Subject: Mapping drone for survey crews

Hello,

We survey quarries, farmland and road corridors. Our crews need a fixed-wing drone that takes off and lands vertically, because there is rarely a runway where we work. We want 150 aircraft a year.

It should photograph for two hours at 22 m/s with our standard 0.6 kg camera, and also carry cameras of up to 1.2 kg. The camera body measures 96 x 68 x 48 mm. Its lens points down, 60 mm across and 44 mm long, and the top has four M3 threads at 60 x 40 mm. Our chargers and ground equipment are for 44.4 V packs. The satellite antenna needs open sky, and the compass must be kept away from heavy currents.

Ready to fly with the heaviest camera, it must stay below 10 kg. Span may be up to 2.7 m, but nothing longer than 1.45 m fits in our vehicles. One person should rig it in ten minutes with at most one pocket tool.

In the air it must take 3.8 g. On the ground it must take a 3 g landing, even on one foot first, stand on a 15 degree slope and clear 80 mm of stubble. It will see summer sun, dust, dew and wet grass between 0 and 40 °C. We don't fly in rain.

The maker is an ordinary small-series aircraft and equipment firm. It has machining, sheet metal, moulding, casting, plastics forming, printing, woodworking, welding, finishing and electronics assembly in house or nearby, and the usual catalogue suppliers. It does no laminating, so composites come as stock.

Regards,
Head of field operations

# The design

**1. What the flight asks for**

I budget 7.8 kg at take-off with the 0.6 kg camera, and check the structure at 10 kg too. Half the lift at 3.8 g is 7.8 x 9.81 x 3.8 / 2 = 145 N a wing.

Hovering for the whole mission loses at once. Hover takes about 1.4 kW, so two hours need 2.8 kWh, and at 245 Wh/kg that pack weighs over 11 kg. A wing must carry the survey.

**2. Lift without a runway**

Tilting rotors would save motors, but put a hinge and an actuator in each thrust path. I choose four fixed lift rotors and a separate pusher. The lift rotors stop in cruise.

- The rotors stand at stations 102 and 740 mm behind the nose, 380 mm each side. Their midpoint is station 421, close to the expected balance at 423.
- Each 372 mm rotor gives 36 N. Together that is 144 N, 1.9 times the weight at 7.8 kg and 1.5 times at 10 kg.
- With a rotor efficiency of 0.6, full thrust needs about 0.78 N m; the motor's peak is 0.9. Hover needs 0.42 N m at 7.8 kg and 0.53 at 10 kg, against 0.5 rated. The last is over the rating: before release the hover time it allows must be measured and set in the autopilot, or larger motors fitted.
- The rear discs overlap the trailing edge by about 10 mm in plan, and pass about 35 mm above it.

The pusher's 254 mm pitch needs at least 22 / 0.254 = 87 turns a second in cruise. At 200 W on the shaft that is at most 0.37 N m, against 0.6 rated. Its blades fold back when it stops. At 9,000 rpm an 11 g blade pulls about 800 N, so it hangs on a 3 mm plain shoulder in double shear: 800 / 14.1 = 57 MPa. Bending adds about 560 MPa, against a yield of about 1,080 in class 12.9.

**3. A wing that fits in the vehicle**

A 17 m/s stall leaves a factor of 1.3 below cruise. It needs about 0.45 m² at a lift coefficient near 1, which gives a 2.4 m span with a 236 mm root chord. At 10 kg the stall nears 19 m/s, so heavy cameras must fly faster. One piece wouldn't fit the vehicle, so there are two 1,115 mm panels.

A 15.9 x 13 mm carbon joiner crosses the fuselage. With lift acting 470 mm from the root, its stress is 145 x 470 / 218 = 312 MPa, and about 400 MPa at 10 kg. I expect lengthwise fibre to take about 600 MPa, but this needs a proof load. A second tube, 68 mm behind, sets the incidence.

**4. Skins without laminating**

Printed wings would need many joints, and injection tools are too large for 150 aircraft. I form ASA sheet in hollow tools, which leaves the outside smooth. ASA stands sunlight, and it is painted.

The fuselage shells are 1.25 mm thick, and the wing skins 0.65 mm. Such a skin would buckle between ribs, so rigid foam is poured behind it, which also backs the seam. Carbon tubes carry the bending, and ribs, mostly of 3 mm plywood, pass the air load to them.

**5. Booms that come off**

Fixed booms would make each wing panel over 600 mm deep. Instead, a 239 mm aluminium carrier stays in each wing, and a short boom plugs into each of its ends. Each spigot is keyed so that the rotor stands upright. The key engages first, then the coded plug, and last an M22 collar is run on by hand.

The 20 x 18 mm tube has room for the leads. At 221 mm from the front rotor its stress is 36 x 221 / 270 = 29 MPa.

**6. Steering**

A V-tail needs two panels and two servos, where a conventional tail has three surfaces. It also keeps the panels above wet grass. Each panel plugs in on two tubes and is held by a thumb screw.

Ailerons and ruddervators are cut from one extruded profile. At 33 m/s an aileron needs about 0.21 N m, taking a hinge-moment coefficient of 0.5. The servo is rated at 0.4 and drives through equal 15 mm arms. The shorter ruddervators use the same servo.

**7. Balance, camera and compass**

The 2.54 kg battery lies as far forward as the nose allows. The camera hangs on rubber dampers at station 411, so a heavier one moves the balance by only about 1 mm.

The power board stands some 400 mm ahead of the compass. The antenna looks out through the back.

**8. Standing in stubble**

Both front legs are one 7075 bow, 5 mm thick, and the ventral fin is the rear leg. The feet stand 250 mm apart, which gives a tipping angle of about 24 degrees with the centre of gravity 215 mm up.

If one front foot takes a 3 g landing at 10 kg alone, it sees 294 N. At the outer screw hole that is 294 x 93 / 64.6 = 423 MPa, below 7075's yield of about 500. The hole's notch raises this locally.

**9. Making 150 a year**

- Formed and routed ASA: shells, hatches, rims and skins. Sixteen pieces an aircraft justify simple tools.
- Printed ASA: nose, fairings, pylons, pods, root ribs and tail frames, whose sockets and hollows would need costly moulds.
- Laser-cut birch plywood: bulkheads, battery tray and avionics floor, located by slots and tabs, and most ribs and the webs.
- Turned or milled 6061: boom joints, motor mounts, firewall and yoke, where threads, bearing pressure or heat rule out plastic.
- Moulded rubber: feet.
- Bought: carbon tubes, motors, controllers, blades, servos, latches, battery and avionics.

**10. Wiring**

One 44.4 V, 14 Ah pack feeds the board through an anti-spark plug, which is the isolator. All motors at peak draw 4 x 22 + 30 = 118 A, and the rest brings it to about 122 A; the pack gives 140 A.

Leads run through a rubber comb to the bay, and through wings and booms to a controller in each pod. Blind-mate plugs connect as the wings slide on. A hose joins the pitot to its sensor.

**11. Assembly and service**

1. Bond the plywood frame, longerons, tail frames and nose, with the antenna, airspeed sensor and servo regulator already in place, then close both shells over them.
2. Add spar sleeves, root fairings, fin and legs.
3. Fit the pusher, then the other avionics and the camera through the hatches and belly windows.
4. Thread ribs on the wing spars, hang the aileron, close the skins and pour the foam. Bond in the pylon, then fit servo and plug. Build the tail panels similarly.
5. Slip each collar over its spigot before the boom is bonded on, since the collar's inner lip is narrower than the tube. Then add motor mount, motor and rotor.
6. In the field, slide on wings and latch them, plug in tail and booms, and load the battery between its stops.

**12. Check against the brief**

- Span: met, 2.40 m. Longest packed piece: met, 1.283 m with pusher blades folded.
- Mass below 10 kg: to be tested. Formed skins and foam are heavier than laminate, and my piece estimate is 8.75 kg before cables, above the 7.8 kg budget. The heaviest camera brings it to 9.35 kg, which leaves 0.65 kg for cables.
- Two hours at 22 m/s: missed on paper. At 7.8 kg and 255 W, (620 - 50) / 255 = 2.2 h. At 8.75 kg I expect nearer 1.9 h, which misses. Between these points, two hours end at about 8.4 kg, but with the pack empty. Even at 7.8 kg they leave only 620 - 50 - 2 x 255 = 60 Wh for reserve, cold and ageing. Before release that reserve must be set, and lighter skins, foam and printed parts must get the aircraft far enough below 8.4 kg to keep it, cables included, or a pack of the same size and weight must store more, since the nose has hardly any room for a larger one.
- Camera fit: met, with holes at 60 x 40 mm and a 68 mm opening for the 60 mm lens.
- Camera of 1.2 kg: to be tested in hover, for motor heat.
- 44.4 V: met.
- 3.8 g: to be tested by proof load.
- 3 g landing: to be tested; the bow holds one on paper. Its fatigue life, and a landing on the rear leg first, must be worked out before release.
- Slope: met on the estimated centre of gravity, 24 degrees.
- Stubble: met with the pusher folded, 97 mm under the leg screws. Open, its blades pass 34 mm above the ground, so it may start only in the air. As only the airstream folds them, the autopilot is set to brake the pusher while still flying forward and keep it locked until after the next take-off. Each aircraft is tried for this before delivery.
- One tool: met. The front hatch has a hand knob, but also one screw for a 2 mm key, a nuisance at each battery change.
- Ten minutes' rigging: to be tested.
- Sun, dust, dew, wet grass and 0 to 40 °C: to be tested. Motors and cooling slots are open, and the plywood inside is unpainted. The wood must be varnished, and the motors' maker asked about dust and dew.
- Antenna: open to the sky overhead, but the tail panels rise behind it, so reception is to be tested. Compass: missed, since the pusher's controller lies in the same bay. A separate compass must go outside the fuselage, clear of all motors and their leads, and be tested there before any aircraft is sold. Its place and its lead have still to be worked out: a wing tip is over 700 mm from the nearest lift motor, but the wing plug's seven signal contacts are all taken, two by each boom and three by the aileron's servo.

Two further risks remain. The balance is only about 7% of the mean chord ahead of the neutral point, which flight tests must confirm. And with four lift rotors, losing one in hover loses the aircraft. It could fall on someone, so the manual tells crews to keep everyone clear of take-off and landing.

Three changes are still open, and the model has none: it still has the heavy skins, foam and printed parts with the present pack, and bare plywood, and lacks the separate outside compass.

design.py (build123d, millimetres) builds the pieces and their assembly, and ends with product, the parts list, where each made piece names the folder of its shop programs. Its other words: bodies: what moves as one, the first standing still; joins: how the copies of a body hold; joints: a tree, each at 0 in the pose drawn; stops: copies that meet at the end of a range; loops: pins that close a linkage; cables: drawn only; order: each copy with the way it comes from, and how far; show: about six seconds of the product at work; yearly: how many are made in a year; spec: the ratings, loads, sizes and flows of such a product; drives: what moves each axis; tools: tool points with their payload; balances: it walks, flies, swims or balances. Part 1 of 4:

FILE: design.py
"""Quadplane mapping drone: four lift rotors on plug-in booms, a folding pusher and a V-tail.

Pieces are laid out in the body frame: x aft from the nose (the station), y to the right wing, z up from the fuselage's axis.
Where there is a pair, copy 1 is on the right and copy 2 on the left.
"""

import functools
import math
from bisect import bisect
from itertools import accumulate

from build123d import *


X, Y, Z = Vector(1, 0, 0), Vector(0, 1, 0), Vector(0, 0, 1)
CUT, KEEP = Mode.SUBTRACT, Mode.INTERSECT

# ---------------------------------------------------------------- sizes: airframe
SPAN = 2400
AXIS_HEIGHT = 205  # of the fuselage's axis over the floor
BALANCE = 421  # station midway between the lift rotors
BODY = Pos(0, BALANCE, AXIS_HEIGHT) * Rot(0, 0, -90)

WALL, WING_SKIN, TAIL_SKIN = 1.25, 0.65, 0.75
BOND = 0.12  # glue line under a shell or skin
SEAM = 0.08  # half the glue line between two halves
PAST = 0.25  # a half's body reaches so far past its parting
SKIN_ROOT = 0.2  # a skin ends so far short of its panel's root
PLY = 3
SLIP = 0.1  # play in a glued slot, a side

# Fuselage rows: station, half width, depth of the belly, height of the back, fullness of belly and back
HULL = [(0, 0, 0, 0, 2, 2), (20, 30, 31, 24, 2.1, 2.1), (58, 50, 55, 40, 2.3, 2.2), (111, 66, 75, 53, 2.5, 2.4), (184, 77, 90, 63, 2.7, 2.5),
        (280, 83, 98, 70, 2.9, 2.6), (370, 84, 100, 72, 3, 2.6), (470, 82, 99, 72, 3, 2.6), (617, 72, 87, 67, 2.8, 2.8), (810, 56, 63, 54, 2.5, 2.8),
        (907, 47, 51, 46, 2.3, 2.6), (1070, 31, 31, 31, 2, 2), (1110, 27, 27, 27, 2, 2), (1160, 27, 27, 27, 2, 2)]
NOSE_JOINT, TAIL_END = 48, 1117
DRAFT = 1.5

# Hatches: front and rear station, height of the sill at each, corner radius
HATCHES = {"front": (72, 329, 32.5, 50.5, 8), "rear": (617, 814, 54.5, 41, 6), "belly": (348, 498, -87, -84, 12)}
HATCH_SIDE = {"front": 1, "rear": 1, "belly": -1}
HATCH_GAP = 0.4
RIM_LAP, RIM_LAND = 5, 6  # a rim reaches so far under the shell, and under the hatch's sides
RIM_ENDS = {"front": (7, 12), "rear": (19, 15), "belly": (12, 12)}  # land under the hatch's front and rear edge
HATCH_SCREWS = {"front": [(103, 0)], "rear": [(630, 41), (805, 34)], "belly": [(354, 30), (492, 30)]}  # station, y to each side
KNOB_AT, KNOB_D, KNOB_H, KNOB_SHANK, KNOB_RELIEF, RIM_LUG_R = 323, 20, 5, 8, (3, 1.6), 9
ANTENNA_AT, ANTENNA_D, SHELF_TOP = 841, 40, 40

# Frame inside the fuselage, from the stations of the bulkheads' front faces on
NOSE_FRAME, BATTERY_FRAME, CAMERA_FRAME, BAY_FRAME, AFT_FRAME = 60, 336, 512, 604, 866
LONGERON_W = 9
TRAY_TOP, TRAY_HALF, TRAY_TABS = -45, 54, (10, 34)  # tabs: y at the nose frame, at the battery frame
TAB_W = 14
STRAPS, STRAP_W, STRAP_T = (140, 214), 20, 1.2
BATTERY, BATTERY_AT = (183, 87, 76), 173.5  # as far forward as the nose lets it: the aircraft balances at station 423, about 7% of the mean chord ahead of its neutral point
STOP_W, STOP_H, STOP_TAB_Y, STOP_PLAY, BATTERY_TILT = 50, 8, 14, 1, 3  # a stop at each end of the battery, which is tipped to lift it out
CRADLE_Y, CRADLE_Z, CRADLE_TAB_Z = 52, (8, 56), 28
CAMERA_AT, CAMERA_DECK_TOP, CAMERA_DECK_TABS = 411, 17, (375, 447)
CAMERA, LENS = (96, 68, 48), (60, 44)
DAMPERS, DAMPER, CAMERA_PLATE_T = (40, 41), (10, 8), 3
CAMERA_SCREWS = (30, 20)
FLOOR_TOP, FLOOR_TABS = -40, (26, 14)
STACK_AT, STACK_HOLES, DECK, DECK_T = 700, (28, 28), (104, 66), 2
SPACER, RANGER_SPACER, BOARD_SPACER = 30, 25, 8
# The power board stands on the battery bulkhead, 400 from the compass, and faces forward: its x runs to the left, its y up
BOARD, BOARD_Z, BOARD_T, BOARD_CORNER, BOARD_HOLE, BOARD_HOLES = (72, 88), 14, 1.6, 3, 3.2, (31, 39)
SUPPLY_Y, SERVO_PORT, SENSE_PORT_X = 34, (27, -26), -19  # on the board: the battery's socket, the regulator's, the autopilot's
LEAD_PORTS = {"right wing": (-1, 0), "left wing": (1, 0), "pusher": (-1, -26)}  # on the board's edges: side, y
SUPPLY_PINS, LEAD_PINS, LEAD_SETBACK = (14, 6), (7.2, 2.7), 7.65  # pitch and hole of AS150U and XT60; an XT60's pins stand so far behind its face
LEAD_TABS, LEAD_TAB_SLOT = (-1.65, 6.75), (1.7, 0.6)  # two soldered tabs take the pull on an XT60
BATTERY_WIRE, POWER_WIRE, BOOM_WIRE, PHASE_WIRE, PHASE_PITCH = 6.5, 4.2, 3.2, 2.3, 3
SIDE_LANE, UNDER_LANE = 67, -39.5  # leads pass the battery bulkhead beside the board at this y, and under it at this z
# The cables through the comb: y, z, diameter
TRUNK = {"right wing": (28, 24, 3.5), "left wing": (-28, 24, 3.5), "pusher plus": (23, -14, POWER_WIRE), "pusher minus": (31, -14, POWER_WIRE), "trigger": (0, -14, 2.5),
         "sense": (11, -14, 3), "servo supply": (-16, -14, 3.5), "switch": (-24, -14, 2), "airspeed": (-31, -14, 2)}
AUTOPILOT, PAD = (84, 44, 20), (14, 14, 3)
RANGER_AT, RANGER_EARS = 632, 18
CONTROLLER_AT, CONTROLLER, CONTROLLER_SCREWS = 769, (56, 32, 19), 12
PHASE_PLUG, PHASE_PLUG_Z = (12, 14, 6), -49
SWITCH_AT = (165, -71)  # on the nose's left flank, clear of the rotors' discs
M3_CLEAR, M4_CLEAR, M3_INSERT = 3.4, 4.5, 4

# Landing gear
GEAR_AT, SADDLE_Z, SADDLE_HALF, LEG_SCREWS = 262, -101, 42, (12, 32)
NUT_PLATE, NUT_PLATE_Z = (12, 76, 5), -86  # the legs' screws go through the block into it
LEG_T, LEG_W, LEG_TIP_W, LEG_FLAT, LEG_BEND_R, LEG_ANGLE = 5, 20, 11, 37, 30, 53  # the bends lie under the belly
FOOT_L, FOOT_R, FOOT_GRIP = 30, 6, 2
# Ventral fin rows: height, station of the leading edge, chord, thickness
FIN = [(-30, 945, 105, 13), (-52, 945, 105, 13), (-194, 990, 50, 11.5)]
FIN_WALL = 1.25

# Wing
ROOT_Y, WING_AT, WING_Z, INCIDENCE = 85, 350, 42, 3
THICKNESS, TRAILING_EDGE = 0.12, 1.0
WING_PLAN = dict(chord=236, lead=0.019, trail=-0.0735, span=SPAN / 2 - ROOT_Y, tip=115, tip_cut=130, camber=0.02, flap=(530, 545), hinge_z=1.8, skin=WING_SKIN)
# Root fairings: distance in from the root, growth ahead and behind, thickness
WING_FLARE = [(5, 1, 4, 29), (10, 4, 14, 31), (16, 9, 29, 33), (26, 16, 40, 36), (42, 20, 44, 39)]
TAIL_FLARE = [(5, 1, 1, 20.5), (12, 4, 3, 23), (20, 7, 6, 26), (29, 9, 9, 28)]
FAIRING_EDGE, FAIRING_ENDS = 1.2, (258, 169)
# Spars: place in the section, outside and inside diameter
MAIN_SPAR, REAR_SPAR = (67, 3.5), (135, 4)
MAIN_SLEEVE, MAIN_JOINER, REDUCER, OUTER_SPAR = (18, 16), (15.9, 13), (15.9, 12), (11.9, 10)  # telescoping tubes are ground 0.1 under size
REAR_SLEEVE, REAR_JOINER = (12, 10), (9.9, 8)
REDUCER_SPAN, OUTER_SPAR_END = (400, 500), 1010
ROOT_RIB_T, HINGE_RIBS = 10, (182, 363)
WIRE_WAY, SERVO_DUCT = (24, 10), 8
FOAM_WAYS = [(42, 2.5, 22, 8), (98, 2.5, 34, 7)]  # windows by which the core runs through the hinge ribs: x, z, length, height
# The wing's plug floats on two screws, and the socket's tapered nose finds it
WING_PLUG, WING_PLUG_AT, PLUG_L, PLUG_NOSE, PLUG_FLOAT = (30, 11), (101, 4.5), 18, 8, 0.8
PLUG_SCREWS, PLUG_FLANGE, SOCKET_BACK = 19, (45, 2.2, 4), (16, 8, 15)  # flange: length, front and rear face; the socket's terminals: width, height, depth
LATCH_X, CUP_W, CUP_ENDS, CUP_FLOOR, CUP_CORNER, LATCH_SCREWS = 41, 28, (-13, 44), 9, 5, (13, 22)
KEEPER_SCREWS, KEEPER_T, HOOK_Y, HOOK_LIP, LOOP_Z, LOOP_WIRE = (6.5, -6.5), 1.2, -4, 2.4, 3.2, 1.6  # the loop pulls on the hook at HOOK_Y, under its lip

# Tail
TAIL_AT, DIHEDRAL, TAIL_ROOT = 907, 35, 54
TAIL_PLAN = dict(chord=163, lead=0.212, trail=0.042, span=305, tip=104, tip_cut=100, camber=0, flap=(15, 236), hinge_z=0, skin=TAIL_SKIN)
TAIL_PIN, TAIL_SPAR = (25, 0), (103, 0)
TAIL_PIN_TUBE, TAIL_SPAR_TUBE = (6, 4), (8, 6)
TAIL_SOCKET, TAIL_PIN_END, TAIL_FRAME_T, TAIL_LOCK = 8, 63, 13, 20  # a tube ends TAIL_SOCKET from the axis
SPAR_BORE, PIN_SLOT = 8.2, (7, 6.3)  # the spar's socket is drilled; the pin's is a slot, so it only sets the incidence
SPAR_END_L, SPAR_END_SPIGOT, LOCK_GROOVE = 16, 18, (5, 3.6)  # groove: diameter, width
LOCK_OFFSET, LOCK_SEAT, LOCK_L, LOCK_SHOULDER = 4.1, 25, 30, (5, 12)  # the thumb screw lies across the groove as a cotter, and its shoulder seats on its insert
TAIL_PLUG, TAIL_PLUG_AT, TAIL_PLUG_L = (10, 5), (39, 0), 7

# Ailerons and ruddervators: lengths of one hollow profile
FLAP_CHORD, FLAP_R, FLAP_WALL = 34, 4.6, 0.8  # hinge to trailing edge, nose radius
HINGE_D, HINGE_BORE, KEY_X, KEY_D = 3, 3.2, 16, 2
KEY_HOLE, KEY_SLOT = KEY_D - 0.02, KEY_D + 0.06  # the dowel pins are pressed in
LUG_R, LUG_NOTCH = 3.6, (4.4, 4.6)  # notch: width, reach behind the hinge
LIP, WEB_X = 3.6, -7  # the skins end so far ahead of the hinge; middle of the web that closes the panel
AILERON_RANGE, RUDDER_RANGE = (-22, 28), (-28, 20)  # trailing edge down is positive
# Servo, arm, pushrod and horn form a parallelogram under each panel
ARM, LINK, HORN_T, ROD_D, ROD_L = 15, 52, 1.5, 2, 32
CLEVIS_PIN, CLEVIS_W, CLEVIS_THREAD = 1.5, 3.8, (9, 17)
SERVO, SERVO_OFFSET, SERVO_Y, SERVO_LUGS = (30, 28.5, 10), -8, 3, (19, 14)
SERVO_PLUG, SERVO_PLUG_Y = (6, 3.2, 4.6), 23  # half of it is in the servo's case
BAY_HALF, BAY_Y, BAY_Z, COVER_T, COVER_SCREWS = 25, (-8, 38), (-5.2, 7.2), 1, (20, 31)
PILOT = 1.8  # for 2.2 thread-forming screws

# ---------------------------------------------------------------- sizes: booms and drives
BOOM_Y, BOOM_Z, BOOM_TUBE = 380, 20.5, (20, 18)
ROTOR_AT = {"front": 102, "rear": 740}
PYLON_ENDS, KEEL_HALF, KEEL_FRONT, BULGE_FRONT = (348, 568), 12.5, 27, 170
# Pylon rows: station, half width, height over the boom's axis
PYLON = [(348, 13, 13), (358, 17, 21), (370, 15, 17), (390, 13.3, 14), (480, 13.3, 14), (535, 13.3, 18.5), (568, 13, 13)]
CARRIER_D, CARRIER_BORE, CARRIER_THREAD, SOCKET_D, SOCKET_L, CARRIER_SLOT = 22, 18, 9.5, 19, 47, (40, 12)  # ends M22 x 1
# A boom is pushed home by hand: its key engages 15 from home, its plug 9; then the collar, which slides back 11.5, is run on its 8 of thread
SPIGOT_IN, SPIGOT_OUT, SPIGOT_BORE, SPIGOT_FITS, SPIGOT_NECK, FLANGE = 30, 43, 14, (18.94, 17.9), 18.8, (20.6, 2)
KEY_DEPTHS, KEY_LEAD_IN, BOOM_PLUG, PLUG_RIB = (16, 42), 1.5, (12, 9.5), 4  # pins for the spigot and for the socket; the plug's nose: diameter, length
KEY_CLEAR = 2.6  # ISO 273 coarse: the foremost key pin alone fits the pylon, and the other three pass it with room
KEY_L = 5  # pressed in flush with the pylon, a key pin ends in the spigot's wall, clear of the plug that slides past it
COLLAR_D, COLLAR_L, COLLAR_LAP, COLLAR_LIP, BOOM_START = 26, 29, 8, 2, 15.5
SPIGOT_PIN, MOUNT_PIN = 37, 35  # cross pins in the boom's underside set the motor's axis upright
RING_CORD, RING_AT, RING_GROOVE = 1.5, 18, (22.4, 2)  # an O-ring on the boom, squeezed by a fifth, keeps the collar from shaking loose
MOUNT_R, MOUNT_Z, MOUNT_SOCKET, MOUNT_SEAT, MOUNT_WAY, MOUNT_SOCKET_D = 22, (6.5, 11.5), (22, 42), 28, 13, 23
MOTOR_CIRCLE, HUB_SCREWS = 25, 6  # four M3 in the motor's base, two M3 at 12 in its rotor
POD_SCREW_Y, POD_SEAT, ESC_LUG, ESC = 18, -1.5, (14, 13.5), (40, 20, 8)
POD_NOSE, POD_TAIL, POD_WALL, POD_WELL = {"front": 41, "rear": 59}, 50, 1.25, (48.4, 22)
# Pod rows: share of the nose's length, then distance toward the wing; half width, depth, height
POD_OUTER = [(1, 2.5, 2, 2.5), (0.93, 7.5, 6, 7.5), (0.76, 14.5, 11, 14.5), (0.5, 21.5, 14.5, 20.5), (0.2, 26, 16.5, 23.5)]
POD_INNER = [(0, 27, 17, 24), (14, 25.5, 16.5, 23), (24, 22, 15.5, 20), (34, 16.5, 14.2, 15.8), (42, 13.4, 13.1, 13.2), (POD_TAIL, 11.4, 11.4, 11.4)]
LIFT_MOTOR_D, LIFT_MOTOR_H, BELL_BOSS = 46, 29, (21, 1.5)
BAR_L, BAR_W, BAR_T, CAP_T, BLADE_T, BLADE_PIVOT = 60, 12, 6, 2, 4, 24
SHOULDER, SHOULDER_BORE, SHOULDER_SEAT, BLADE_BORE = (4, 7), 4.1, 1.3, 4.05  # a blade hangs on a plain shoulder that bears in both cap and bar
ROTOR_R, ROTOR_PITCH = 186, 165
# Lift blade rows: radius, width ahead and behind, thickness
LIFT_BLADE = [(27, 6, 6, 3.2), (34, 7.5, 8, 3.3), (44, 11.5, 15, 3.8), (55, 13, 24, 3.8), (66, 12, 21.5, 3.5), (85, 10, 17, 2.9), (120, 8, 12, 2.2), (153, 6, 9, 1.7), (ROTOR_R, 5, 7.5, 1.3)]
ROTOR_POSE = (1.5, -0.5, 3.8, -1)  # front right, front left, rear right, rear left

PUSHER_AT, PUSHER_MOTOR_D, PUSHER_HOLES = 1120, 42, (19, 25)
SHAFT_D, PIVOT_BORE = 5, 3.1
FIREWALL_AT, FIREWALL_T, FIREWALL_L, FIREWALL_D, FIREWALL_SCREW_Z = 1118, 3, 9, 51.3, -5.5  # the cooling air leaves between it and the back plate
FIREWALL_CHAMFER = 0.3  # on the rim's open edge
SHROUD_D, SHROUD_BORE, SHROUD_L = 45.6, 43.6, 47
BACK_PLATE_D, BACK_PLATE_BORE, BACK_PLATE_Z, SPINNER_SCREW_Y = 51, 5.1, (1, 4), 16
YOKE, YOKE_PIN, SHANK, BLADE_ROOT = (43, 14, 10), (17, 8.6), 4.5, 6
PIVOT_SHOULDER, PIVOT_THREAD = (3, YOKE[1]), (2, 4)  # a blade turns on a plain shoulder that bears in both cheeks; the lock nut seats on its foot
BLADE_RING, RING_GAP = (3, 1), 0.75  # an O-ring beside each blade, squeezed by a quarter, holds three times the blade's weight
YOKE_SLOT = BLADE_ROOT + RING_GAP
SPINNER = [(25, 4), (24.2, 10), (21.5, 18), (16.5, 28), (10.5, 36), (0, 41)]  # radius, distance behind PUSHER_AT
PUSHER_PITCH = 254
# Pusher blade rows: distance from the pivot, width, thickness
PUSHER_BLADE = [(18, 5.4, 4.2), (27, 13, 4.6), (38, 23, 4.4), (52, 27, 3.8), (68, 28, 3.3), (97, 24, 2.6), (126, 18, 2), (145, 13.5, 1.5), (154, 9, 1.2)]


# ---------------------------------------------------------------- features
def facing(at, way):
    """The place at a point whose z runs along a way."""
    return Location(Plane(Vector(at), z_dir=Vector(way)))


def spot(place, x=0, y=0, z=0):
    return (place * Pos(x, y, z)).position


def heading(place, way):
    return spot(place, *way) - place.position


def four(x, y, middle=0):
    return [(middle + i * x, j * y) for i in (-1, 1) for j in (1, -1)]


def block(x, y, z, mode=Mode.ADD, on=Location()):
    """A box between limits."""
    with Locations(on * Pos(sum(x) / 2, sum(y) / 2, sum(z) / 2)):
        Box(abs(x[1] - x[0]), abs(y[1] - y[0]), abs(z[1] - z[0]), mode=mode)


def boss(at, way, d, length, mode=Mode.ADD):
    with Locations(facing(at, way)):
        Cylinder(d / 2, length, align=(Align.CENTER, Align.CENTER, Align.MIN), mode=mode)


def hole(at, way, d, depth):
    boss(at, way, d, depth, CUT)


def pad(x, y, z, radius, mode=Mode.ADD, on=Location()):
    """A box with round upright corners."""
    with BuildSketch(on * Pos(sum(x) / 2, sum(y) / 2, min(z))) as sketch:
        RectangleRounded(abs(x[1] - x[0]), abs(y[1] - y[0]), radius)
    extrude(sketch.sketch, abs(z[1] - z[0]), mode=mode)


def plug_way(size, at, y, play=SLIP):
    """A pocket along y for a connector."""
    block((at[0] - size[0] / 2 - play, at[0] + size[0] / 2 + play), y, (at[1] - size[1] / 2 - play, at[1] + size[1] / 2 + play), CUT)


def turned(profile, mode=Mode.ADD):
    """Revolves (radius, z) corners about z."""
    with BuildSketch(Plane.XZ) as sketch:
        Polygon(*profile, align=None)
    revolve(sketch.sketch, Axis.Z, mode=mode)


def mirrored(piece):
    with BuildPart() as part:
        mirror(piece, Plane.XZ)
    return part.part


def edge_of(inside, here, there):
    """Where a test that holds here stops holding on the way there."""
    for _ in range(24):
        middle = (here + there) / 2
        here, there = (middle, there) if inside(middle) else (here, middle)
    return here


def eased(rows, x):
    """The row at x, on curves that pass through the rows and never overshoot them."""
    k = min(max(bisect([r[0] for r in rows], x) - 1, 0), len(rows) - 2)
    rates = [[(v - u) / (b[0] - a[0]) for u, v in zip(a, b)] for a, b in zip(rows, rows[1:])]
    slopes = [rates[0], *([2 * p * q / (p + q) if p * q > 0 else 0 for p, q in zip(a, b)] for a, b in zip(rates, rates[1:])), rates[-1]]
    h = rows[k + 1][0] - rows[k][0]
    t = (x - rows[k][0]) / h
    return [(1 + 2 * t) * (1 - t) ** 2 * a + t * (1 - t) ** 2 * h * p + t * t * (3 - 2 * t) * b + t * t * (t - 1) * h * q
            for a, b, p, q in zip(rows[k], rows[k + 1], slopes[k], slopes[k + 1])][1:]


def steps(start, end, count):
    return [start + (end - start) * k / count for k in range(count + 1)]


# ---------------------------------------------------------------- the fuselage's form
def arch_width(half, high, power, rise):
    """Half the width of an arch at a share of its height: 2 is an ellipse, 3 is full. Full arches lean in by the draft."""
    lean = math.tan(math.radians(DRAFT)) * abs(high) * min(2 * (power - 2), 1)
    return (half - lean * rise) * max(1 - rise ** power, 0) ** (1 / power)


def arch(x, half, high, power=2, base=0):
    """Half a section across x, from right to left."""
    rises = [math.sin(t) ** (2 / power) for t in steps(0, math.pi / 2, 150)]
    right = [Vector(x, arch_width(half, high, power, r), base + (high - base) * r) for r in rises]
    run = [0, *accumulate((b - a).length for a, b in zip(right, right[1:]))]
    spots = [(bisect(run, s) - 1, s) for s in steps(0, run[-1], 7)[:-1]]
    points = [right[i] + (right[i + 1] - right[i]) * ((s - run[i]) / (run[i + 1] - run[i])) for i, s in spots]
    points += [Vector(x, 0, high), *(Vector(x, -p.Y, p.Z) for p in points[::-1])]
    lean = (half - arch_width(half, high, power, 0.001)) * 1000
    ways = [Vector(0, -lean, way * high).normalized() * (run[-1] / 7) for way in (1, -1)]
    return Edge.make_spline(points, ways, parameters=list(range(15)), scale=False)


def hull_row(x, side, inset=0):
    """Half width, height and fullness of the back (side 1) or belly (side -1)."""
    rows = [(math.sqrt(r[0]), *r[1:]) for r in HULL]
    before, here, after = (eased(rows, math.sqrt(x + d)) for d in (-0.2, 0, 0.2))
    half, belly, back = (v - inset * math.hypot(1, (b - a) / 0.4) for v, a, b in zip(here[:3], before, after))
    return (half, back, here[4]) if side > 0 else (half, -belly, here[3])


def hull_z(x, y, side, inset=0):
    half, high, power = hull_row(x, side, inset)
    return high * edge_of(lambda rise: arch_width(half, high, power, rise) >= abs(y), 0, 1)


def hull_spot(x, y, side, inset=0):
    """The place on the fuselage's outside over a point of the plan, z square to it and outward, sunk by inset."""
    slopes = [hull_z(x + dx, y + dy, side) - hull_z(x - dx, y - dy, side) for dx, dy in ((0.5, 0), (0, 0.5))]
    return facing((x, y, hull_z(x, y, side)), Vector(-slopes[0], -slopes[1], 1) * side) * Pos(0, 0, -inset)


def hull_section(x, inset=0):
    return Wire([arch(x, *hull_row(x, side, inset)) for side in (1, -1)])


def hull_length(start, end, inset=0):
    """A short length of the whole fuselage."""
    return Solid.make_loft([hull_section(s * s, inset) for s in steps(math.sqrt(start), math.sqrt(end), 8 if end - start > 20 else 2)])


@functools.cache
def hull(side, inset=0):
    """The back or the belly from the nose joint to the tail, as one loft."""
    stations = [s * s for s in steps(6.2, 31.6, 51)] + [1025, 1046, 1063, *range(1076, 1140, 10)]
    arches = [arch(x, *hull_row(x, side, inset), -side * PAST) for x in stations]
    return Solid.make_loft([Wire([a, Edge.make_line(a @ 1, a @ 0)]) for a in arches])


@functools.cache
def hatch_outline(name, grow=0, ends=None):
    """A hatch's opening in plan, grown all round; ends: the growth at its front and rear, if that differs."""
    def at_sill(x):
        half, high, power = hull_row(x, HATCH_SIDE[name])
        return arch_width(half, high, power, (first + (last - first) * (x - front) / (rear - front)) / high)

    front, rear, first, last, corner = HATCHES[name]
    ahead, behind = ends or (grow, grow)
    side = [(x, at_sill(x) + grow) for x in (front - ahead + (rear + behind - front + ahead) * t ** 1.3 for t in steps(0, 1, 12))]
    with BuildSketch() as sketch:
        with BuildLine():
            right = Spline(*side)
            left = Spline(*[(x, -y) for x, y in side])
            Line(right @ 0, left @ 0)
            Line(right @ 1, left @ 1)
        make_face()
        fillet(sketch.vertices(), max(corner + grow, 4))
    return sketch.face()


def rim_opening(name):
    """The front rim has a lug for its hatch's screw."""
    with BuildSketch() as sketch:
        add(hatch_outline(name, -RIM_LAND, tuple(-land for land in RIM_ENDS[name])))
        if name == "front":
            with Locations((HATCH_SCREWS[name][0][0] - 30, 0)):
                SlotCenterToCenter(60, 2 * RIM_LUG_R, mode=CUT)
            fillet([v for v in sketch.vertices() if abs(abs(v.Y) - RIM_LUG_R) < 0.01 and v.X < HATCH_SCREWS[name][0][0] - 1], 12)
    return sketch.face()


def sill(name):
    """The plane that a hatch's long edges lie in: x aft from its front edge, z outward."""
    front, rear, first, last, _ = HATCHES[name]
    return Location(Plane((front, 0, first), x_dir=(rear - front, 0, last - first), z_dir=Vector(first - last, 0, rear - front) * HATCH_SIDE[name]))


def on_sill(name, outline, inset=0):
    """An outline of the plan, laid on the fuselage and seen square to the sill."""
    def seen(point):
        return tuple(spot(sill(name).inverse(), point.X, point.Y, hull_z(point.X, point.Y, HATCH_SIDE[name], inset)))[:2]

    return Face(Wire([Edge.make_spline([seen(edge @ t) for t in steps(0, 1, 16)]) for edge in outline.edges()]))


def upright(outline, side):
    """The room over (or under) an outline in plan."""
    return Solid.extrude(Pos(0, 0, side) * outline, Z * side * 120)


# ---------------------------------------------------------------- wing and tail form
SHARES = [t * t for t in steps(0, 1, 14)]
BALL = [(0, 0, 1), *((math.sin(t) * math.cos(a), math.sin(t) * math.sin(a), math.cos(t)) for t in steps(0, math.pi / 2, 9)[1:] for a in steps(0, 2 * math.pi, 12)[1:])]


def foil_height(u, chord, thick, camber, side, edge=TRAILING_EDGE):
    """How far a NACA four-digit section stands over (side 1) or under its chord, at the share u of it."""
    half = 5 * thick * (0.2969 * math.sqrt(u) - 0.126 * u - 0.3516 * u ** 2 + 0.2843 * u ** 3 - 0.1036 * u ** 4)
    return half + side * camber * chord * (1 - ((u - 0.4) / (0.4 if u < 0.4 else 0.6)) ** 2) + edge / 2 * u


def foil_curve(points):
    """From the leading edge, where it stands upright, to the trailing edge."""
    points = [Vector(p) for p in points]
    lift = points[1].Z - points[0].Z
    return Edge.make_spline(points, [Vector(0.03 * abs(lift), 0, lift), points[-1] - points[-2]], parameters=list(range(len(points))), scale=False)


def foil_wire(upper, lower):
    return Wire([upper, Edge.make_line(upper @ 1, lower @ 1), lower])


def foil(chord, thick, camber=0, edge=TRAILING_EDGE):
    """A whole section in the xz plane."""
    return foil_wire(*(foil_curve([(u * chord, 0, side * foil_height(u, chord, thick, camber, side, edge)) for u in SHARES]) for side in (1, -1)))


class Panel:
    """A wing or tail panel: x aft from the root's leading edge, y outward, z up from the chord."""

    def __init__(self, frame, chord, lead, trail, span, tip, tip_cut, camber, flap, hinge_z, skin):
        self.frame, self.chord, self.lead, self.trail, self.span, self.tip, self.tip_cut, self.camber = frame, chord, lead, trail, span, tip, tip_cut, camber
        self.skin = skin
        start, self.flap_length = flap
        # The hinge's frame: y along the hinge from the inner end of the control surface
        self.hinge = Pos(chord + trail * start, start, hinge_z) * Rot(0, 0, -math.degrees(math.atan(trail))) * Pos(-FLAP_CHORD, 0, 0)
        self.flap = self.hinge * Rot(0, math.degrees(math.asin(hinge_z / FLAP_CHORD)), 0)
        # The servo lies just inside the lower skin, a link's length ahead of the hinge
        ahead, middle, behind = (-self.height(*tuple(spot(self.hinge, SERVO_OFFSET - LINK + d, sum(BAY_Y) / 2))[:2], -1) for d in (-BAY_HALF, 0, BAY_HALF))
        drop = hinge_z - (middle - BAY_Z[0] + COVER_T)
        self.link = self.hinge * Rot(0, -math.degrees(math.asin(drop / LINK)), 0)
        axis = self.hinge * Pos(-math.sqrt(LINK ** 2 - drop ** 2), 0, -drop)
        self.servo = axis * Rot(0, math.degrees(math.atan2(ahead - behind, 2 * BAY_HALF)), 0)
        self.arm = axis * Rot(0, math.degrees(math.asin(hinge_z / FLAP_CHORD)), 0)

    def edges(self, y):
        """Leading and trailing edge; the leading edge sweeps round into the tip."""
        into = min(max((y - self.span) / self.tip + 1, 0), 1)
        return self.lead * y + self.tip_cut * (1 - math.sqrt(1 - into ** 2.6)), self.chord + self.trail * y

    def height(self, x, y, side, inset=0):
        if inset:
            return min(self.height(x + dx * inset, y + dy * inset, side) - dz * inset for dx, dy, dz in BALL)
        lead, trail = self.edges(y)
        if not lead < x <= trail + 1e-6 or y > self.span:
            return 0
        return foil_height((x - lead) / (trail - lead), trail - lead, THICKNESS * (trail - lead), self.camber, side)

    def crest(self, y):
        lead, trail = self.edges(y)
        return lead + 0.4 * (trail - lead)

    def curve(self, y, side, inset=0, past=0):
        lead, trail = self.edges(y)
        if inset:
            lead, trail = (edge_of(lambda x: self.height(x, y, side, inset) > 0.03, self.crest(y), end) for end in (lead, trail))
        xs = [lead + u * (trail - lead) for u in SHARES[1:]]
        return foil_curve([(lead, y, -side * past), *((x, y, side * self.height(x, y, side, inset)) for x in xs)])

    def length(self, start, end, inset=0):
        """A length of the straight part, both sides."""
        return Solid.make_loft([foil_wire(self.curve(y, 1, inset), self.curve(y, -1, inset)) for y in (start, end)], True)

    @functools.cache
    def half(self, side, inset=0):
        """The upper or lower half from root to tip."""
        def section(y):
            curve = self.curve(y, side, inset, PAST)
            return Wire([curve, *Wire.make_polygon([curve @ 1, (curve.position_at(1).X, y, -side * PAST), curve @ 0], False).edges()])

        def tip_y(turn):
            return self.span + self.tip * (math.sin(math.radians(turn)) ** (2 / 2.6) - 1)

        last = edge_of(lambda turn: self.height(self.crest(tip_y(turn)), tip_y(turn), side, inset) > 0.4, 40, 85)
        bays = steps(-3 - inset, self.span - self.tip, int(self.span // 130))
        return Solid.make_loft([section(y) for y in bays], True).fuse(Solid.make_loft([section(tip_y(turn)) for turn in steps(0, last, 16)]))


WING = Panel(Pos(WING_AT, ROOT_Y, WING_Z) * Rot(0, INCIDENCE, 0), **WING_PLAN)
TAIL = Panel(Rot(DIHEDRAL, 0, 0) * Pos(TAIL_AT, TAIL_ROOT, 0), **TAIL_PLAN)
BOOM_RIB = BOOM_Y - ROOT_Y
TAIL_FRAMES = (TAIL_AT + TAIL_PIN[0], TAIL_AT + TAIL_SPAR[0])


# ---------------------------------------------------------------- fuselage shells and hatches
PUSHER = Location(Plane((PUSHER_AT, 0, 0), x_dir=Z, z_dir=X))
FIREWALL = Pos(FIREWALL_AT - PUSHER_AT, 0, 0) * PUSHER
FIREWALL_SCREWS = [FIREWALL * Rot(0, 0, turn) * facing((hull_row(FIREWALL_AT + FIREWALL_SCREW_Z, 1)[0] + 0.05, 0, FIREWALL_SCREW_Z), X) for turn in (60, -60, 180)]
TAIL_LOCK_PLACE = TAIL.frame * facing((TAIL_SPAR[0] + LOCK_OFFSET, TAIL_LOCK - TAIL_ROOT, 0), -Z) * Pos(0, 0, LOCK_SEAT)
SWITCH = hull_spot(*SWITCH_AT, -1)
# Openings in the belly, which the rangefinder, the pusher's controller and its cooling air go in by: station, y, length, width, corner radius
BELLY_WINDOWS = [(RANGER_AT, 0, 22, 48, 4), (CONTROLLER_AT + 10, 0, 80, 36, 4), *((1072, y, 30, 5, 2.4) for y in (-10, 0, 10))]


def across(place, flip="Y"):
    """The place on the other side of the aircraft, for a piece that is mirrored in, or symmetric about, its own axis flip."""
    plane = Plane(place)
    origin, x, z = (Vector(v.X, -v.Y, v.Z) for v in (plane.origin, plane.x_dir, plane.z_dir))
    return Location(Plane(origin, x_dir=-x if flip == "X" else x, z_dir=-z if flip == "Z" else z))


def both(*places, flip="Y"):
    return [p for place in places for p in (place, across(place, flip))]


def hatch_screw_spots(name, inset=0):
    return [hull_spot(x, side * y, HATCH_SIDE[name], inset) for x, y in HATCH_SCREWS[name] for side in (1, -1)[:1 + (y > 0)]]


def shell_holes(side):
    """Holes drilled in a shell: a place outside it with z outward, diameter and depth."""
    if side > 0:
        wing = [(MAIN_SPAR, MAIN_SLEEVE[0] + 0.5), (REAR_SPAR, REAR_SLEEVE[0] + 0.5), (WING_PLUG_AT, 20)]
        tail = [(TAIL_PIN, PIN_SLOT[0] + 0.5), (TAIL_SPAR, TAIL_SPAR_TUBE[0] + 0.5), (TAIL_PLUG_AT, 6)]
        return [*((p, d, 26) for (x, z), d in wing for p in both(WING.frame * facing((x, 0, z), Y))),
                *((p, d, 24) for (x, z), d in tail for p in both(TAIL.frame * facing((x, 0, z), Y))),
                *((p * Pos(0, 0, 1), 2.8, 4) for p in FIREWALL_SCREWS[:2])]
    return [*((p, M4_CLEAR, 10) for y in LEG_SCREWS for p in both(facing((GEAR_AT, y, SADDLE_Z), -Z))),
            *((p, LOCK_SHOULDER[0] + 0.5, 14) for p in both(TAIL_LOCK_PLACE * Pos(0, 0, 14))),
            (FIREWALL_SCREWS[2] * Pos(0, 0, 1), 2.8, 4), (SWITCH * Pos(0, 0, 1), 12.2, 5)]


def drilled(holes):
    for place, d, depth in holes:
        hole(place.position, heading(place, -Z), d, depth)


def fin_section(row, inset=0):
    z, lead, chord, thick = row
    return Pos(lead + inset, 0, z) * Rot(90, 0, 0) * foil(chord - 5 * inset, thick - 2 * inset, edge=3 - 1.9 * inset)


def shell_openings(side):
    """What the router cuts out of a shell, in plan."""
    if side > 0:
        return [hatch_outline("front"), hatch_outline("rear"), Face(Wire.make_circle(ANTENNA_D / 2 + 0.2, Plane((ANTENNA_AT, 0, 0))))]
    with BuildSketch() as sketch:
        for x, y, length, width, corner in BELLY_WINDOWS:
            with Locations((x, y)):
                RectangleRounded(length, width, corner)
    with BuildSketch() as slot:
        add(Face(fin_section((0, *FIN[0][1:]))))
        offset(amount=0.3)
        with Locations((FIN[0][1] + FIN[0][2], 0)):
            Circle(2.4)
    return [hatch_outline("belly"), *sketch.faces(), slot.face()]


def shell(side):
    with BuildPart() as part:
        add(hull(side))
        block((NOSE_JOINT + 0.15, TAIL_END - 0.1), (-100, 100), (side * SEAM, side * 120), KEEP)
        add(hull(side, WALL), mode=CUT)
        add([upright(outline, side) for outline in shell_openings(side)], mode=CUT)
        drilled(shell_holes(side))
    return part.part


def make_upper_shell():
    return shell(1)


def make_lower_shell():
    return shell(-1)


def hatch_holes(name, inset=0):
    """Holes in a hatch, or in its rim at that inset."""
    knob = [(hull_spot(KNOB_AT, 0, 1, inset - 1), M4_CLEAR)] if name == "front" else []
    return [(sill(name).inverse() * place, d, 4) for place, d in [(p, M3_CLEAR) for p in hatch_screw_spots(name, inset - 1)] + knob]


def lens_window():
    return Face(Wire.make_circle(LENS[0] / 2 + 4, Plane((CAMERA_AT - HATCHES["belly"][0], 0, 0))))


def hatch(name):
    with BuildPart() as part:
        add(sill(name).inverse() * hull(HATCH_SIDE[name]))
        extrude(on_sill(name, hatch_outline(name, -HATCH_GAP)), 40, dir=Z, mode=KEEP)
        add(sill(name).inverse() * hull(HATCH_SIDE[name], WALL), mode=CUT)
        drilled(hatch_holes(name))
        if name == "belly":
            extrude(lens_window(), 40, dir=Z, mode=CUT)
    return part.part


RIM_IN = WALL + BOND


def rim(name):
    """A frame bonded under the edge of an opening: it stiffens the shell and is the hatch's seat"""
    front, rear, *_ = HATCHES[name]
    with BuildPart() as part:
        add(sill(name).inverse() * hull(HATCH_SIDE[name], RIM_IN))
        block((-RIM_LAP, rear - front + RIM_LAP), (-90, 90), (-RIM_LAP, 40), KEEP)
        extrude(on_sill(name, rim_opening(name), RIM_IN), 40, dir=Z, both=True, mode=CUT)
        add(sill(name).inverse() * hull(HATCH_SIDE[name], RIM_IN + WALL), mode=CUT)
        drilled(hatch_holes(name, RIM_IN))
    return part.part


def make_front_hatch():
    return hatch("front")


def make_rear_hatch():
    return hatch("rear")


def make_belly_hatch():
    return hatch("belly")


def make_front_rim():
    return rim("front")


def make_rear_rim():
    return rim("rear")


def make_belly_rim():
    return rim("belly")


def make_hatch_knob():
    """A thumb screw, M4, through the front hatch's rear edge."""
    with BuildPart() as part:
        r, neck, relief = KNOB_D / 2, KNOB_RELIEF[0] / 2, -KNOB_RELIEF[1]
        turned([(0, -KNOB_SHANK), (1.6, -KNOB_SHANK), (2, 0.4 - KNOB_SHANK), (2, relief), (neck, relief), (neck, 0), (r - 0.5, 0), (r, 0.5), (r, KNOB_H - 1.5), (r - 1.5, KNOB_H), (0, KNOB_H)])
    return part.part


def make_nose_tip():
    """Carries the pitot, and has a lip that both shells close on."""
    with BuildPart() as part:
        add(hull_length(0.4, NOSE_JOINT - 0.8))
        extrude(Face(hull_section(NOSE_JOINT - 0.8)), 0.8, dir=X)
        add(hull_length(NOSE_JOINT - 4, NOSE_FRAME, RIM_IN))
        add(hull_length(16, NOSE_FRAME + 1, 2.8), mode=CUT)
        hole((0, 0, 0), X, 4.2, 20)
    return part.part


def fairing(panel, flare, length, tubes, plug, plug_at):
    """Blends a panel's root into the fuselage, and holds the socket that the panel plugs into. Its edge on the shell is blunt."""
    rows = [(0, 0, 0, THICKNESS * panel.chord), *flare]

    def stands_off(x, depth):
        ahead, behind, thick = eased(rows, depth)
        chord = panel.chord + ahead + behind
        point = spot(panel.frame, x, -depth, foil_height(min((x + ahead) / chord, 1), chord, thick, panel.camber, 1) - FAIRING_EDGE)
        return point.Z > hull_z(point.X, point.Y, 1, -BOND)

    with BuildPart() as part:
        add(Solid.make_loft([Pos(-ahead, -depth, 0) * foil(panel.chord + ahead + behind, thick, panel.camber) for depth, ahead, behind, thick in rows]))
        with BuildSketch(mode=Mode.PRIVATE) as outline:
            with BuildLine():
                edge = Spline(*((x, -edge_of(lambda depth: stands_off(x, depth), 0, flare[-1][0])) for x in steps(0, length, 24)))
                Polyline(edge @ 1, (length, 1), (1.2 * (edge @ 0).Y, 1), edge @ 0)
            make_face()
        extrude(outline.sketch, 40, both=True, mode=KEEP)
        add(panel.frame.inverse() * hull(1, -BOND), mode=CUT)
        for (x, z), d in tubes:
            hole((x, 1, z), -Y, d, 50)
        plug_way(plug, plug_at, (1, -50))
    return part.part


@functools.cache
def make_wing_fairing_right():
    with BuildPart() as part:
        add(fairing(WING, WING_FLARE, FAIRING_ENDS[0], [(MAIN_SPAR, MAIN_SLEEVE[0] + 0.2), (REAR_SPAR, REAR_SLEEVE[0] + 0.2)], WING_PLUG, WING_PLUG_AT))
        pad((LATCH_X - CUP_W / 2 + 3, LATCH_X + CUP_W / 2 - 3), (CUP_ENDS[0], 20), (CUP_FLOOR, 40), CUP_CORNER, CUT)
        for side in (1, -1):
            hole((LATCH_X + side * KEEPER_SCREWS[0], KEEPER_SCREWS[1], CUP_FLOOR), -Z, M3_INSERT, 5.5)
    return part.part


def make_wing_fairing_left():
    return mirrored(make_wing_fairing_right())


def pin_slot(y):
    """The slot that a tail panel's pin goes through, from that y of the panel outward."""
    with BuildSketch(Plane.XZ.offset(-y)) as sketch:
        with Locations(TAIL_PIN):
            SlotOverall(*PIN_SLOT)
    return Solid.extrude(sketch.sketch.face(), Y * 60)


@functools.cache
def make_tail_fairing_right():
    with BuildPart() as part:
        add(fairing(TAIL, TAIL_FLARE, FAIRING_ENDS[1], [(TAIL_SPAR, TAIL_SPAR_TUBE[0] + 0.3)], TAIL_PLUG, TAIL_PLUG_AT))
        add(pin_slot(-50), mode=CUT)
    return part.part


def make_tail_fairing_left():
    return mirrored(make_tail_fairing_right())


# ---------------------------------------------------------------- frame inside the fuselage
def plate(sketch, thickness=PLY):
    with BuildPart() as part:
        extrude(sketch, thickness / 2, both=True, dir=Z)
    return part.part


def windows(*cuts, mode=CUT):
    """Round-cornered windows in the sketch at hand: x, y, length, width, corner radius."""
    for x, y, length, width, corner in cuts:
        with Locations((x, y)):
            RectangleRounded(length, width, corner, mode=mode)


def tabs(spots, length, width, mode=Mode.ADD):
    """Tabs on the sketch at hand, or the slots that take them."""
    play = 2 * SLIP * (mode == CUT)
    with Locations(*spots):
        Rectangle(length + play, width + play, mode=mode)


def inner_half(x):
    return hull_row(x, 1, RIM_IN)[0]


def bulkhead_place(x):
    """A bulkhead's sketch lies across the fuselage: its x to the right, its y up."""
    return Location(Plane((x + PLY / 2, 0, 0), x_dir=Y, z_dir=X))


def bulkhead(x, cuts, slots=(), uprights=(), screws=()):
    narrow = min((x, x + PLY), key=inner_half)
    with BuildSketch() as sketch:
        add(Face(Plane((narrow, 0, 0), x_dir=Y, z_dir=X).to_local_coords(hull_section(narrow, RIM_IN))))
        tabs([(side * inner_half(narrow), 0) for side in (1, -1)], 2 * LONGERON_W, PLY, CUT)
        windows(*cuts)
        for spots, size in ((slots, (TAB_W, PLY)), (uprights, (PLY, TAB_W))):
            if spots:
                tabs([(side * y, z) for y, z in spots for side in (1, -1)], *size, CUT)
        if screws:
            with Locations(*screws):
                Circle(M3_CLEAR / 2, mode=CUT)
    return plate(sketch.sketch)


def make_nose_bulkhead():
    return bulkhead(NOSE_FRAME, [(0, 9, 50, 40, 14)], [(TRAY_TABS[0], TRAY_TOP - PLY / 2)])


def make_battery_bulkhead():
    """Carries the power board, whose leads pass beside and under it."""
    beside = [(side * SIDE_LANE, BOARD_Z + y, 13, 17, 5) for side in (1, -1) for y in (LEAD_PORTS["right wing"][1], LEAD_PORTS["pusher"][1])]
    cuts = [(0, BOARD_Z, 72, 60, 12), (0, UNDER_LANE + 2.5, 92, 10, 4), (0, -71, 80, 30, 14), *beside]
    return bulkhead(BATTERY_FRAME, cuts, [(TRAY_TABS[1], TRAY_TOP - PLY / 2)], [(CRADLE_Y, CRADLE_TAB_Z)], [(y, BOARD_Z + z) for y, z in four(*BOARD_HOLES)])


def make_camera_bulkhead():
    return bulkhead(CAMERA_FRAME, [(0, 32, 86, 46, 12), (0, -42, 108, 78, 30)], uprights=[(CRADLE_Y, CRADLE_TAB_Z)])


def make_cable_comb():
    """Rubber, on the camera bulkhead's cross bar: it grips the trunk cables, and takes their weight off the sockets."""
    with BuildSketch() as sketch:
        windows((0, 5, 76, 50, 3), mode=Mode.ADD)
        for y, z, d in TRUNK.values():
            with Locations((y, z)):
                Circle(d / 2, mode=CUT)
                Rectangle(0.6 * d, 8, align=(Align.CENTER, Align.MIN if z > 0 else Align.MAX), mode=CUT)
    return plate(sketch.sketch)


def make_bay_bulkhead():
    return bulkhead(BAY_FRAME, [(0, 9, 104, 82, 26), (0, -62, 56, 22, 10)], [(FLOOR_TABS[0], FLOOR_TOP - PLY / 2)])


def make_aft_bulkhead():
    return bulkhead(AFT_FRAME, [(0, -2, 66, 62, 24)], [(FLOOR_TABS[1], FLOOR_TOP - PLY / 2), (10, SHELF_TOP - PLY / 2)])


def make_longeron():
    """Lies in the parting plane: both shells are bonded to its edge."""
    stations = [s * s for s in steps(math.sqrt(NOSE_FRAME), math.sqrt(TAIL_FRAMES[1] - SLIP), 30)]
    with BuildSketch() as sketch:
        with BuildLine():
            outer = Spline(*((x, inner_half(x) - 0.03) for x in stations))
            inner = Spline(*((x, inner_half(x) - LONGERON_W) for x in stations))
            Line(outer @ 0, inner @ 0)
            Line(outer @ 1, inner @ 1)
        make_face()
    return plate(sketch.sketch)


def deck_outline(rows, front_tab, rear_tab):
    """A deck between two bulkheads, through (station, half width) rows, with its tabs."""
    with BuildSketch() as sketch:
        Polygon(*((x, -y) for x, y in rows), *rows[::-1], align=None)
        tabs([(x, side * y) for x, y in ((rows[0][0], front_tab), (rows[-1][0], rear_tab)) for side in (1, -1) if y], 2 * PLY, TAB_W)
    return sketch.sketch


AIR_SENSOR_AT = NOSE_FRAME + PLY + 7
STOPS_AT = [BATTERY_AT + side * (BATTERY[0] / 2 + STOP_PLAY + PLY / 2) for side in (-1, 1)]


def make_battery_tray():
    with BuildSketch() as sketch:
        add(deck_outline([(NOSE_FRAME + PLY, 22), (90, 40), (130, TRAY_HALF), (BATTERY_FRAME, TRAY_HALF)], *TRAY_TABS))
        windows(*((x, side * (BATTERY[1] / 2 + 0.9), STRAP_W + 2, 3, 1) for x in STRAPS for side in (1, -1)))
        windows(*((sum(STRAPS) / 2, y, 44, 24, 8) for y in (-20, 20)), (112, 0, 36, 40, 10))
        tabs([(x, side * STOP_TAB_Y) for x in STOPS_AT for side in (1, -1)], PLY, TAB_W, CUT)
    return plate(sketch.sketch)


def make_battery_stop():
    """Stands across the tray on two tabs."""
    with BuildSketch() as sketch:
        Rectangle(STOP_W, STOP_H, align=(Align.CENTER, Align.MIN))
        fillet(sketch.vertices().group_by(Axis.Y)[-1], 3)
        tabs([(side * STOP_TAB_Y, 0) for side in (1, -1)], TAB_W, 2 * PLY)
    return plate(sketch.sketch)


def wing_spot(x, z):
    """Station and height of a point of the wing's root section."""
    point = spot(WING.frame, x, 0, z)
    return point.X, point.Z


def make_cradle_side():
    """Hangs the camera deck and both bulkheads from the spar sleeves."""
    start, end = BATTERY_FRAME + PLY, CAMERA_FRAME
    with BuildSketch() as sketch:
        with Locations(((start + end) / 2, sum(CRADLE_Z) / 2)):
            Rectangle(end - start, CRADLE_Z[1] - CRADLE_Z[0])
        tabs([(start, CRADLE_TAB_Z), (end, CRADLE_TAB_Z)], 2 * PLY, TAB_W)
        tabs([(x, CAMERA_DECK_TOP - PLY / 2) for x in CAMERA_DECK_TABS], TAB_W, PLY, CUT)
        for at, (d, _) in ((MAIN_SPAR, MAIN_SLEEVE), (REAR_SPAR, REAR_SLEEVE)):
            with Locations(wing_spot(*at)):
                Circle(d / 2 + SLIP, mode=CUT)
        windows((wing_spot(*WING_PLUG_AT)[0] + 2, 37, 38, 26, 8), (374, 37, 46, 24, 8))
    return plate(sketch.sketch)


def make_camera_deck():
    half = CRADLE_Y - PLY / 2
    with BuildSketch() as sketch:
        with Locations((CAMERA_AT, 0)):
            Rectangle(2 * DAMPERS[0] + 20, 2 * half)
        tabs([(x, side * half) for x in CAMERA_DECK_TABS for side in (1, -1)], TAB_W, 2 * PLY)
        windows((CAMERA_AT, 0, 76, 58, 14))
        with Locations(*four(*DAMPERS, CAMERA_AT)):
            Circle(M3_CLEAR / 2, mode=CUT)
    return plate(sketch.sketch)


def make_camera_plate():
    with BuildSketch() as sketch:
        RectangleRounded(2 * DAMPERS[0] + 14, 2 * DAMPERS[1] + 14, 7)
        windows((0, 0, 44, 56, 10))
        with Locations(*four(*DAMPERS), *four(*CAMERA_SCREWS)):
            Circle(M3_CLEAR / 2, mode=CUT)
    return plate(sketch.sketch, CAMERA_PLATE_T)


def make_avionics_floor():
    with BuildSketch() as sketch:
        add(deck_outline([(BAY_FRAME + PLY, 42), (750, 38), (AFT_FRAME, 26)], *FLOOR_TABS))
        windows((STACK_AT - 10, 0, 64, 36, 10), (846, 0, 24, 26, 8))
        with Locations(*four(*STACK_HOLES, STACK_AT), (RANGER_AT, RANGER_EARS), (RANGER_AT, -RANGER_EARS), *((CONTROLLER_AT + d, 0) for d in (-CONTROLLER_SCREWS, CONTROLLER_SCREWS))):
            Circle(M3_CLEAR / 2, mode=CUT)
    return plate(sketch.sketch)


def make_avionics_deck():
    with BuildSketch() as sketch:
        RectangleRounded(*DECK, 6)
        windows(*((0, y, 44, 7, 3.4) for y in (-13, 0, 13)))
        with Locations(*four(*STACK_HOLES)):
            Circle(M3_CLEAR / 2, mode=CUT)
    return plate(sketch.sketch, DECK_T)


# A lead's socket lies on the board with its face at the edge and its nose along x
LEAD_SOCKETS = [Pos(side * BOARD[0] / 2, y, BOARD_T) * Rot(0, 0, 90 - side * 90) for side, y in LEAD_PORTS.values()]

def make_power_board():
    with BuildPart() as part:
        with BuildSketch():
            RectangleRounded(*BOARD, BOARD_CORNER)
            with Locations(*four(*BOARD_HOLES)):
                Circle(BOARD_HOLE / 2, mode=CUT)
            with Locations(*((side * SUPPLY_PINS[0] / 2, SUPPLY_Y) for side in (1, -1))):
                Circle(SUPPLY_PINS[1] / 2, mode=CUT)
            with Locations(*(spot(place, -LEAD_SETBACK, side * LEAD_PINS[0] / 2, -BOARD_T) for place in LEAD_SOCKETS for side in (1, -1))):
                Circle(LEAD_PINS[1] / 2, mode=CUT)
            with Locations(*(spot(place, LEAD_TABS[0], side * LEAD_TABS[1], -BOARD_T) for place in LEAD_SOCKETS for side in (1, -1))):
                SlotOverall(*LEAD_TAB_SLOT, mode=CUT)
        extrude(amount=BOARD_T)
    return part.part


def make_antenna_shelf():
    with BuildSketch() as sketch:
        add(deck_outline([(ANTENNA_AT - 16, 12), (ANTENNA_AT, 19), (AFT_FRAME, 19)], 0, 10))
        with Locations((ANTENNA_AT, 12), (ANTENNA_AT, -12)):
            Circle(M3_CLEAR / 2, mode=CUT)
        with Locations((ANTENNA_AT, 0)):
            Circle(4, mode=CUT)
    return plate(sketch.sketch)


def tail_frame(x, mouth, spokes):
    """A ring with spokes; the two in the V take the tail's tubes, which a cone leads into a socket as wide as mouth."""
    start, end = x - TAIL_FRAME_T / 2, x + TAIL_FRAME_T / 2
    with BuildPart() as part:
        add(hull_length(start, end, RIM_IN))
        with BuildSketch(Plane.YZ.offset(start)) as light:
            add(Face(Plane((end, 0, 0), x_dir=Y, z_dir=X).to_local_coords(hull_section(end, RIM_IN + 2.4))))
            for turn, width, shift in spokes:
                for side in (1, -1):
                    with Locations(Rot(0, 0, 90 - side * (90 - turn)) * Pos(30, side * shift)):
                        Rectangle(60, width, mode=CUT)
        extrude(amount=TAIL_FRAME_T, mode=CUT)
        outside = edge_of(lambda y: (p := spot(TAIL.frame, 0, y)).Z < hull_z(x, p.Y, 1, RIM_IN), -TAIL_ROOT, 0)
        with Locations(*both(TAIL.frame * facing((x - TAIL_AT, outside, 0), Y))):
            Cone(mouth / 2 - 1, mouth / 2 + 2, 6, mode=CUT)
    return part.part


def longeron_seats(x, end):
    """A slotted pad on each side of the tail frame at x; the slots reach back to the station end."""
    inside = inner_half(x + TAIL_FRAME_T / 2) - LONGERON_W - SLIP
    for side in (1, -1):
        block((x - TAIL_FRAME_T / 2, x + TAIL_FRAME_T / 2), (side * (inside - 2), side * (inside + 7.5)), (-4, 4))
        block((x - 10, end), (side * inside, side * 60), (-PLY / 2 - SLIP, PLY / 2 + SLIP), CUT)


def make_front_tail_frame():
    x = TAIL_FRAMES[0]
    with BuildPart() as part:
        add(tail_frame(x, PIN_SLOT[0], [(DIHEDRAL, 10, 0), (-90, 3, 0)]))
        add([place * pin_slot(TAIL_SOCKET - TAIL_ROOT - 0.5) for place in both(TAIL.frame, flip="Z")], mode=CUT)
        longeron_seats(x, x + 10)
    return part.part


FIN_TUBE_TOP = -8
SPAR_SOCKETS = both(TAIL.frame * facing((TAIL_SPAR[0], TAIL_SOCKET - TAIL_ROOT - 0.5, 0), Y))  # at their floors


def make_rear_tail_frame():
    """Also takes the fin's tube, and the two thumb screws that lock the tail panels."""
    x = TAIL_FRAMES[1]
    with BuildPart() as bosses:
        for place in both(TAIL_LOCK_PLACE):
            boss(spot(place, z=-LOCK_SEAT - 5), heading(place, Z), 10, 50)
        add(hull_length(x - 5, x + 12, RIM_IN + 0.5), mode=KEEP)
    with BuildPart() as part:
        add(tail_frame(x, SPAR_BORE, [(DIHEDRAL, 12, 0), (-90, 19, 0)]))
        add(bosses.part)
        longeron_seats(x, x)
        hole((x, 0, FIN_TUBE_TOP), -Z, TAIL_SPAR_TUBE[0] + 0.1, 60)
        block((x - 10, x + 10), (-7, 7), (FIN[0][0], -60), CUT)
        for socket, lock in zip(SPAR_SOCKETS, both(TAIL_LOCK_PLACE)):
            hole(socket.position, heading(socket, Z), SPAR_BORE, 60)
            hole(lock.position, heading(lock, -Z), 3.2, LOCK_L + 2)
            hole(lock.position, heading(lock, -Z), M3_INSERT, 6.5)
            hole(lock.position, heading(lock, Z), LOCK_SHOULDER[0] + 0.5, 20)
    return part.part


# ---------------------------------------------------------------- landing gear
LEG_SCREW_SPOTS = [(GEAR_AT, side * y) for side in (1, -1) for y in LEG_SCREWS]


def make_gear_block():
    """The legs' hard point between belly and tray"""
    with BuildPart() as part:
        add(hull_length(GEAR_AT - 9, GEAR_AT + 9, RIM_IN))
        block((GEAR_AT - 8, GEAR_AT + 8), (-48, 48), (-110, TRAY_TOP - PLY), KEEP)
        for y in (-23, 23):
            pad((y - 21.5, y + 21.5), (-76, TRAY_TOP - PLY - 2.4), (0, 20), 6, CUT, Location(Plane.YZ.offset(GEAR_AT - 10)))
        block((GEAR_AT - 10, GEAR_AT + 10), (-NUT_PLATE[1] / 2 - 0.3, NUT_PLATE[1] / 2 + 0.3), (NUT_PLATE_Z, NUT_PLATE_Z + NUT_PLATE[2] + 0.3), CUT)
        for x, y in LEG_SCREW_SPOTS:
            hole((x, y, SADDLE_Z), Z, M4_CLEAR, 26)
    return part.part


def make_nut_plate():
    with BuildSketch() as sketch:
        RectangleRounded(*NUT_PLATE[:2], 2)
        with Locations(*((0, y) for _, y in LEG_SCREW_SPOTS)):
            Circle(2, mode=CUT)
    return plate(sketch.sketch, NUT_PLATE[2])


def make_gear_saddle():
    """A flat seat for the legs under the belly"""
    with BuildPart() as part:
        pad((GEAR_AT - 13, GEAR_AT + 13), (-SADDLE_HALF, SADDLE_HALF), (SADDLE_Z, -80), 6)
        add(hull(-1, -BOND), mode=CUT)
        for x, y in LEG_SCREW_SPOTS:
            hole((x, y, SADDLE_Z), Z, M4_CLEAR, 20)
    return part.part


# The bow's own frame lies on its upper face; the slant's frame has y down the leg and z = 0 on its upper face
LEG_SLANT = Pos(0, LEG_FLAT, -LEG_T - LEG_BEND_R) * Rot(-LEG_ANGLE, 0, 0) * Pos(0, 0, LEG_T + LEG_BEND_R)
LEG_REACH = (AXIS_HEIGHT + SADDLE_Z - FOOT_R + spot(LEG_SLANT, z=-LEG_T / 2).Z) / math.sin(math.radians(LEG_ANGLE))
LEG_TAPER = [(LEG_W / 2, 0), (LEG_TIP_W / 2, LEG_REACH - 10), (LEG_TIP_W / 2, LEG_REACH + FOOT_GRIP)]


def make_leg_bow():
    """Both legs are one spring, so that their bending passes from side to side in the metal."""
    with BuildPart() as part:
        block((-LEG_W / 2, LEG_W / 2), (0, LEG_FLAT), (-LEG_T, 0))
        revolve(part.faces().sort_by(Axis.Y)[-1], Axis((0, LEG_FLAT, -LEG_T - LEG_BEND_R), -X), LEG_ANGLE)
        with BuildSketch(LEG_SLANT):
            Polygon(*LEG_TAPER, *((-x, y) for x, y in LEG_TAPER[::-1]), align=None)
        extrude(amount=-LEG_T)
        for y in LEG_SCREWS:
            hole((0, y, 0), -Z, M4_CLEAR, LEG_T)
        mirror(about=Plane.XZ)
    return part.part


def make_foot():
    """A rubber skid; the leg's end is bonded in its slot."""
    with BuildPart() as part:
        with BuildSketch():
            Ellipse(FOOT_L / 2, FOOT_R)
            split(bisect_by=Plane.XZ)
        revolve(axis=Axis.X)
        block((-LEG_TIP_W / 2 - 0.1, LEG_TIP_W / 2 + 0.1), (-LEG_T / 2 - 0.1, LEG_T / 2 + 0.1), (-FOOT_GRIP, 10), CUT)
    return part.part


@functools.cache
def make_fin_half_right():
    """The ventral fin is the rear leg: two halves round a carbon tube"""
    x = TAIL_FRAMES[1]
    with BuildPart() as part:
        add(Solid.make_loft([fin_section(row) for row in FIN], True))
        room = [(FIN[0][0] + 1, *FIN[0][1:]), FIN[1], (FIN[2][0] + 3, *eased(FIN[:0:-1], FIN[2][0] + 3))]
        add(Solid.make_loft([fin_section(row, FIN_WALL) for row in room], True) - Solid.make_box(11, 20, 200, Plane((x - 5.5, -10, -200))), mode=CUT)
        hole((x, 0, 0), -Z, TAIL_SPAR_TUBE[0] + 0.2, 200)
        split(bisect_by=Plane.ZX)
    return part.part


def make_fin_half_left():
    return mirrored(make_fin_half_right())


# ---------------------------------------------------------------- wing and tail panels
def plan(place, x, y, radius):
    """A round-cornered rectangle of a panel's plan, lying in the chord plane."""
    with BuildSketch() as sketch:
        with Locations(Pos(place.position.X, place.position.Y) * Rot(0, 0, math.degrees(math.atan2(-heading(place, Y).X, heading(place, Y).Y)))):
            windows((sum(x) / 2, sum(y) / 2, x[1] - x[0], y[1] - y[0], radius), mode=Mode.ADD)
    return sketch.face()
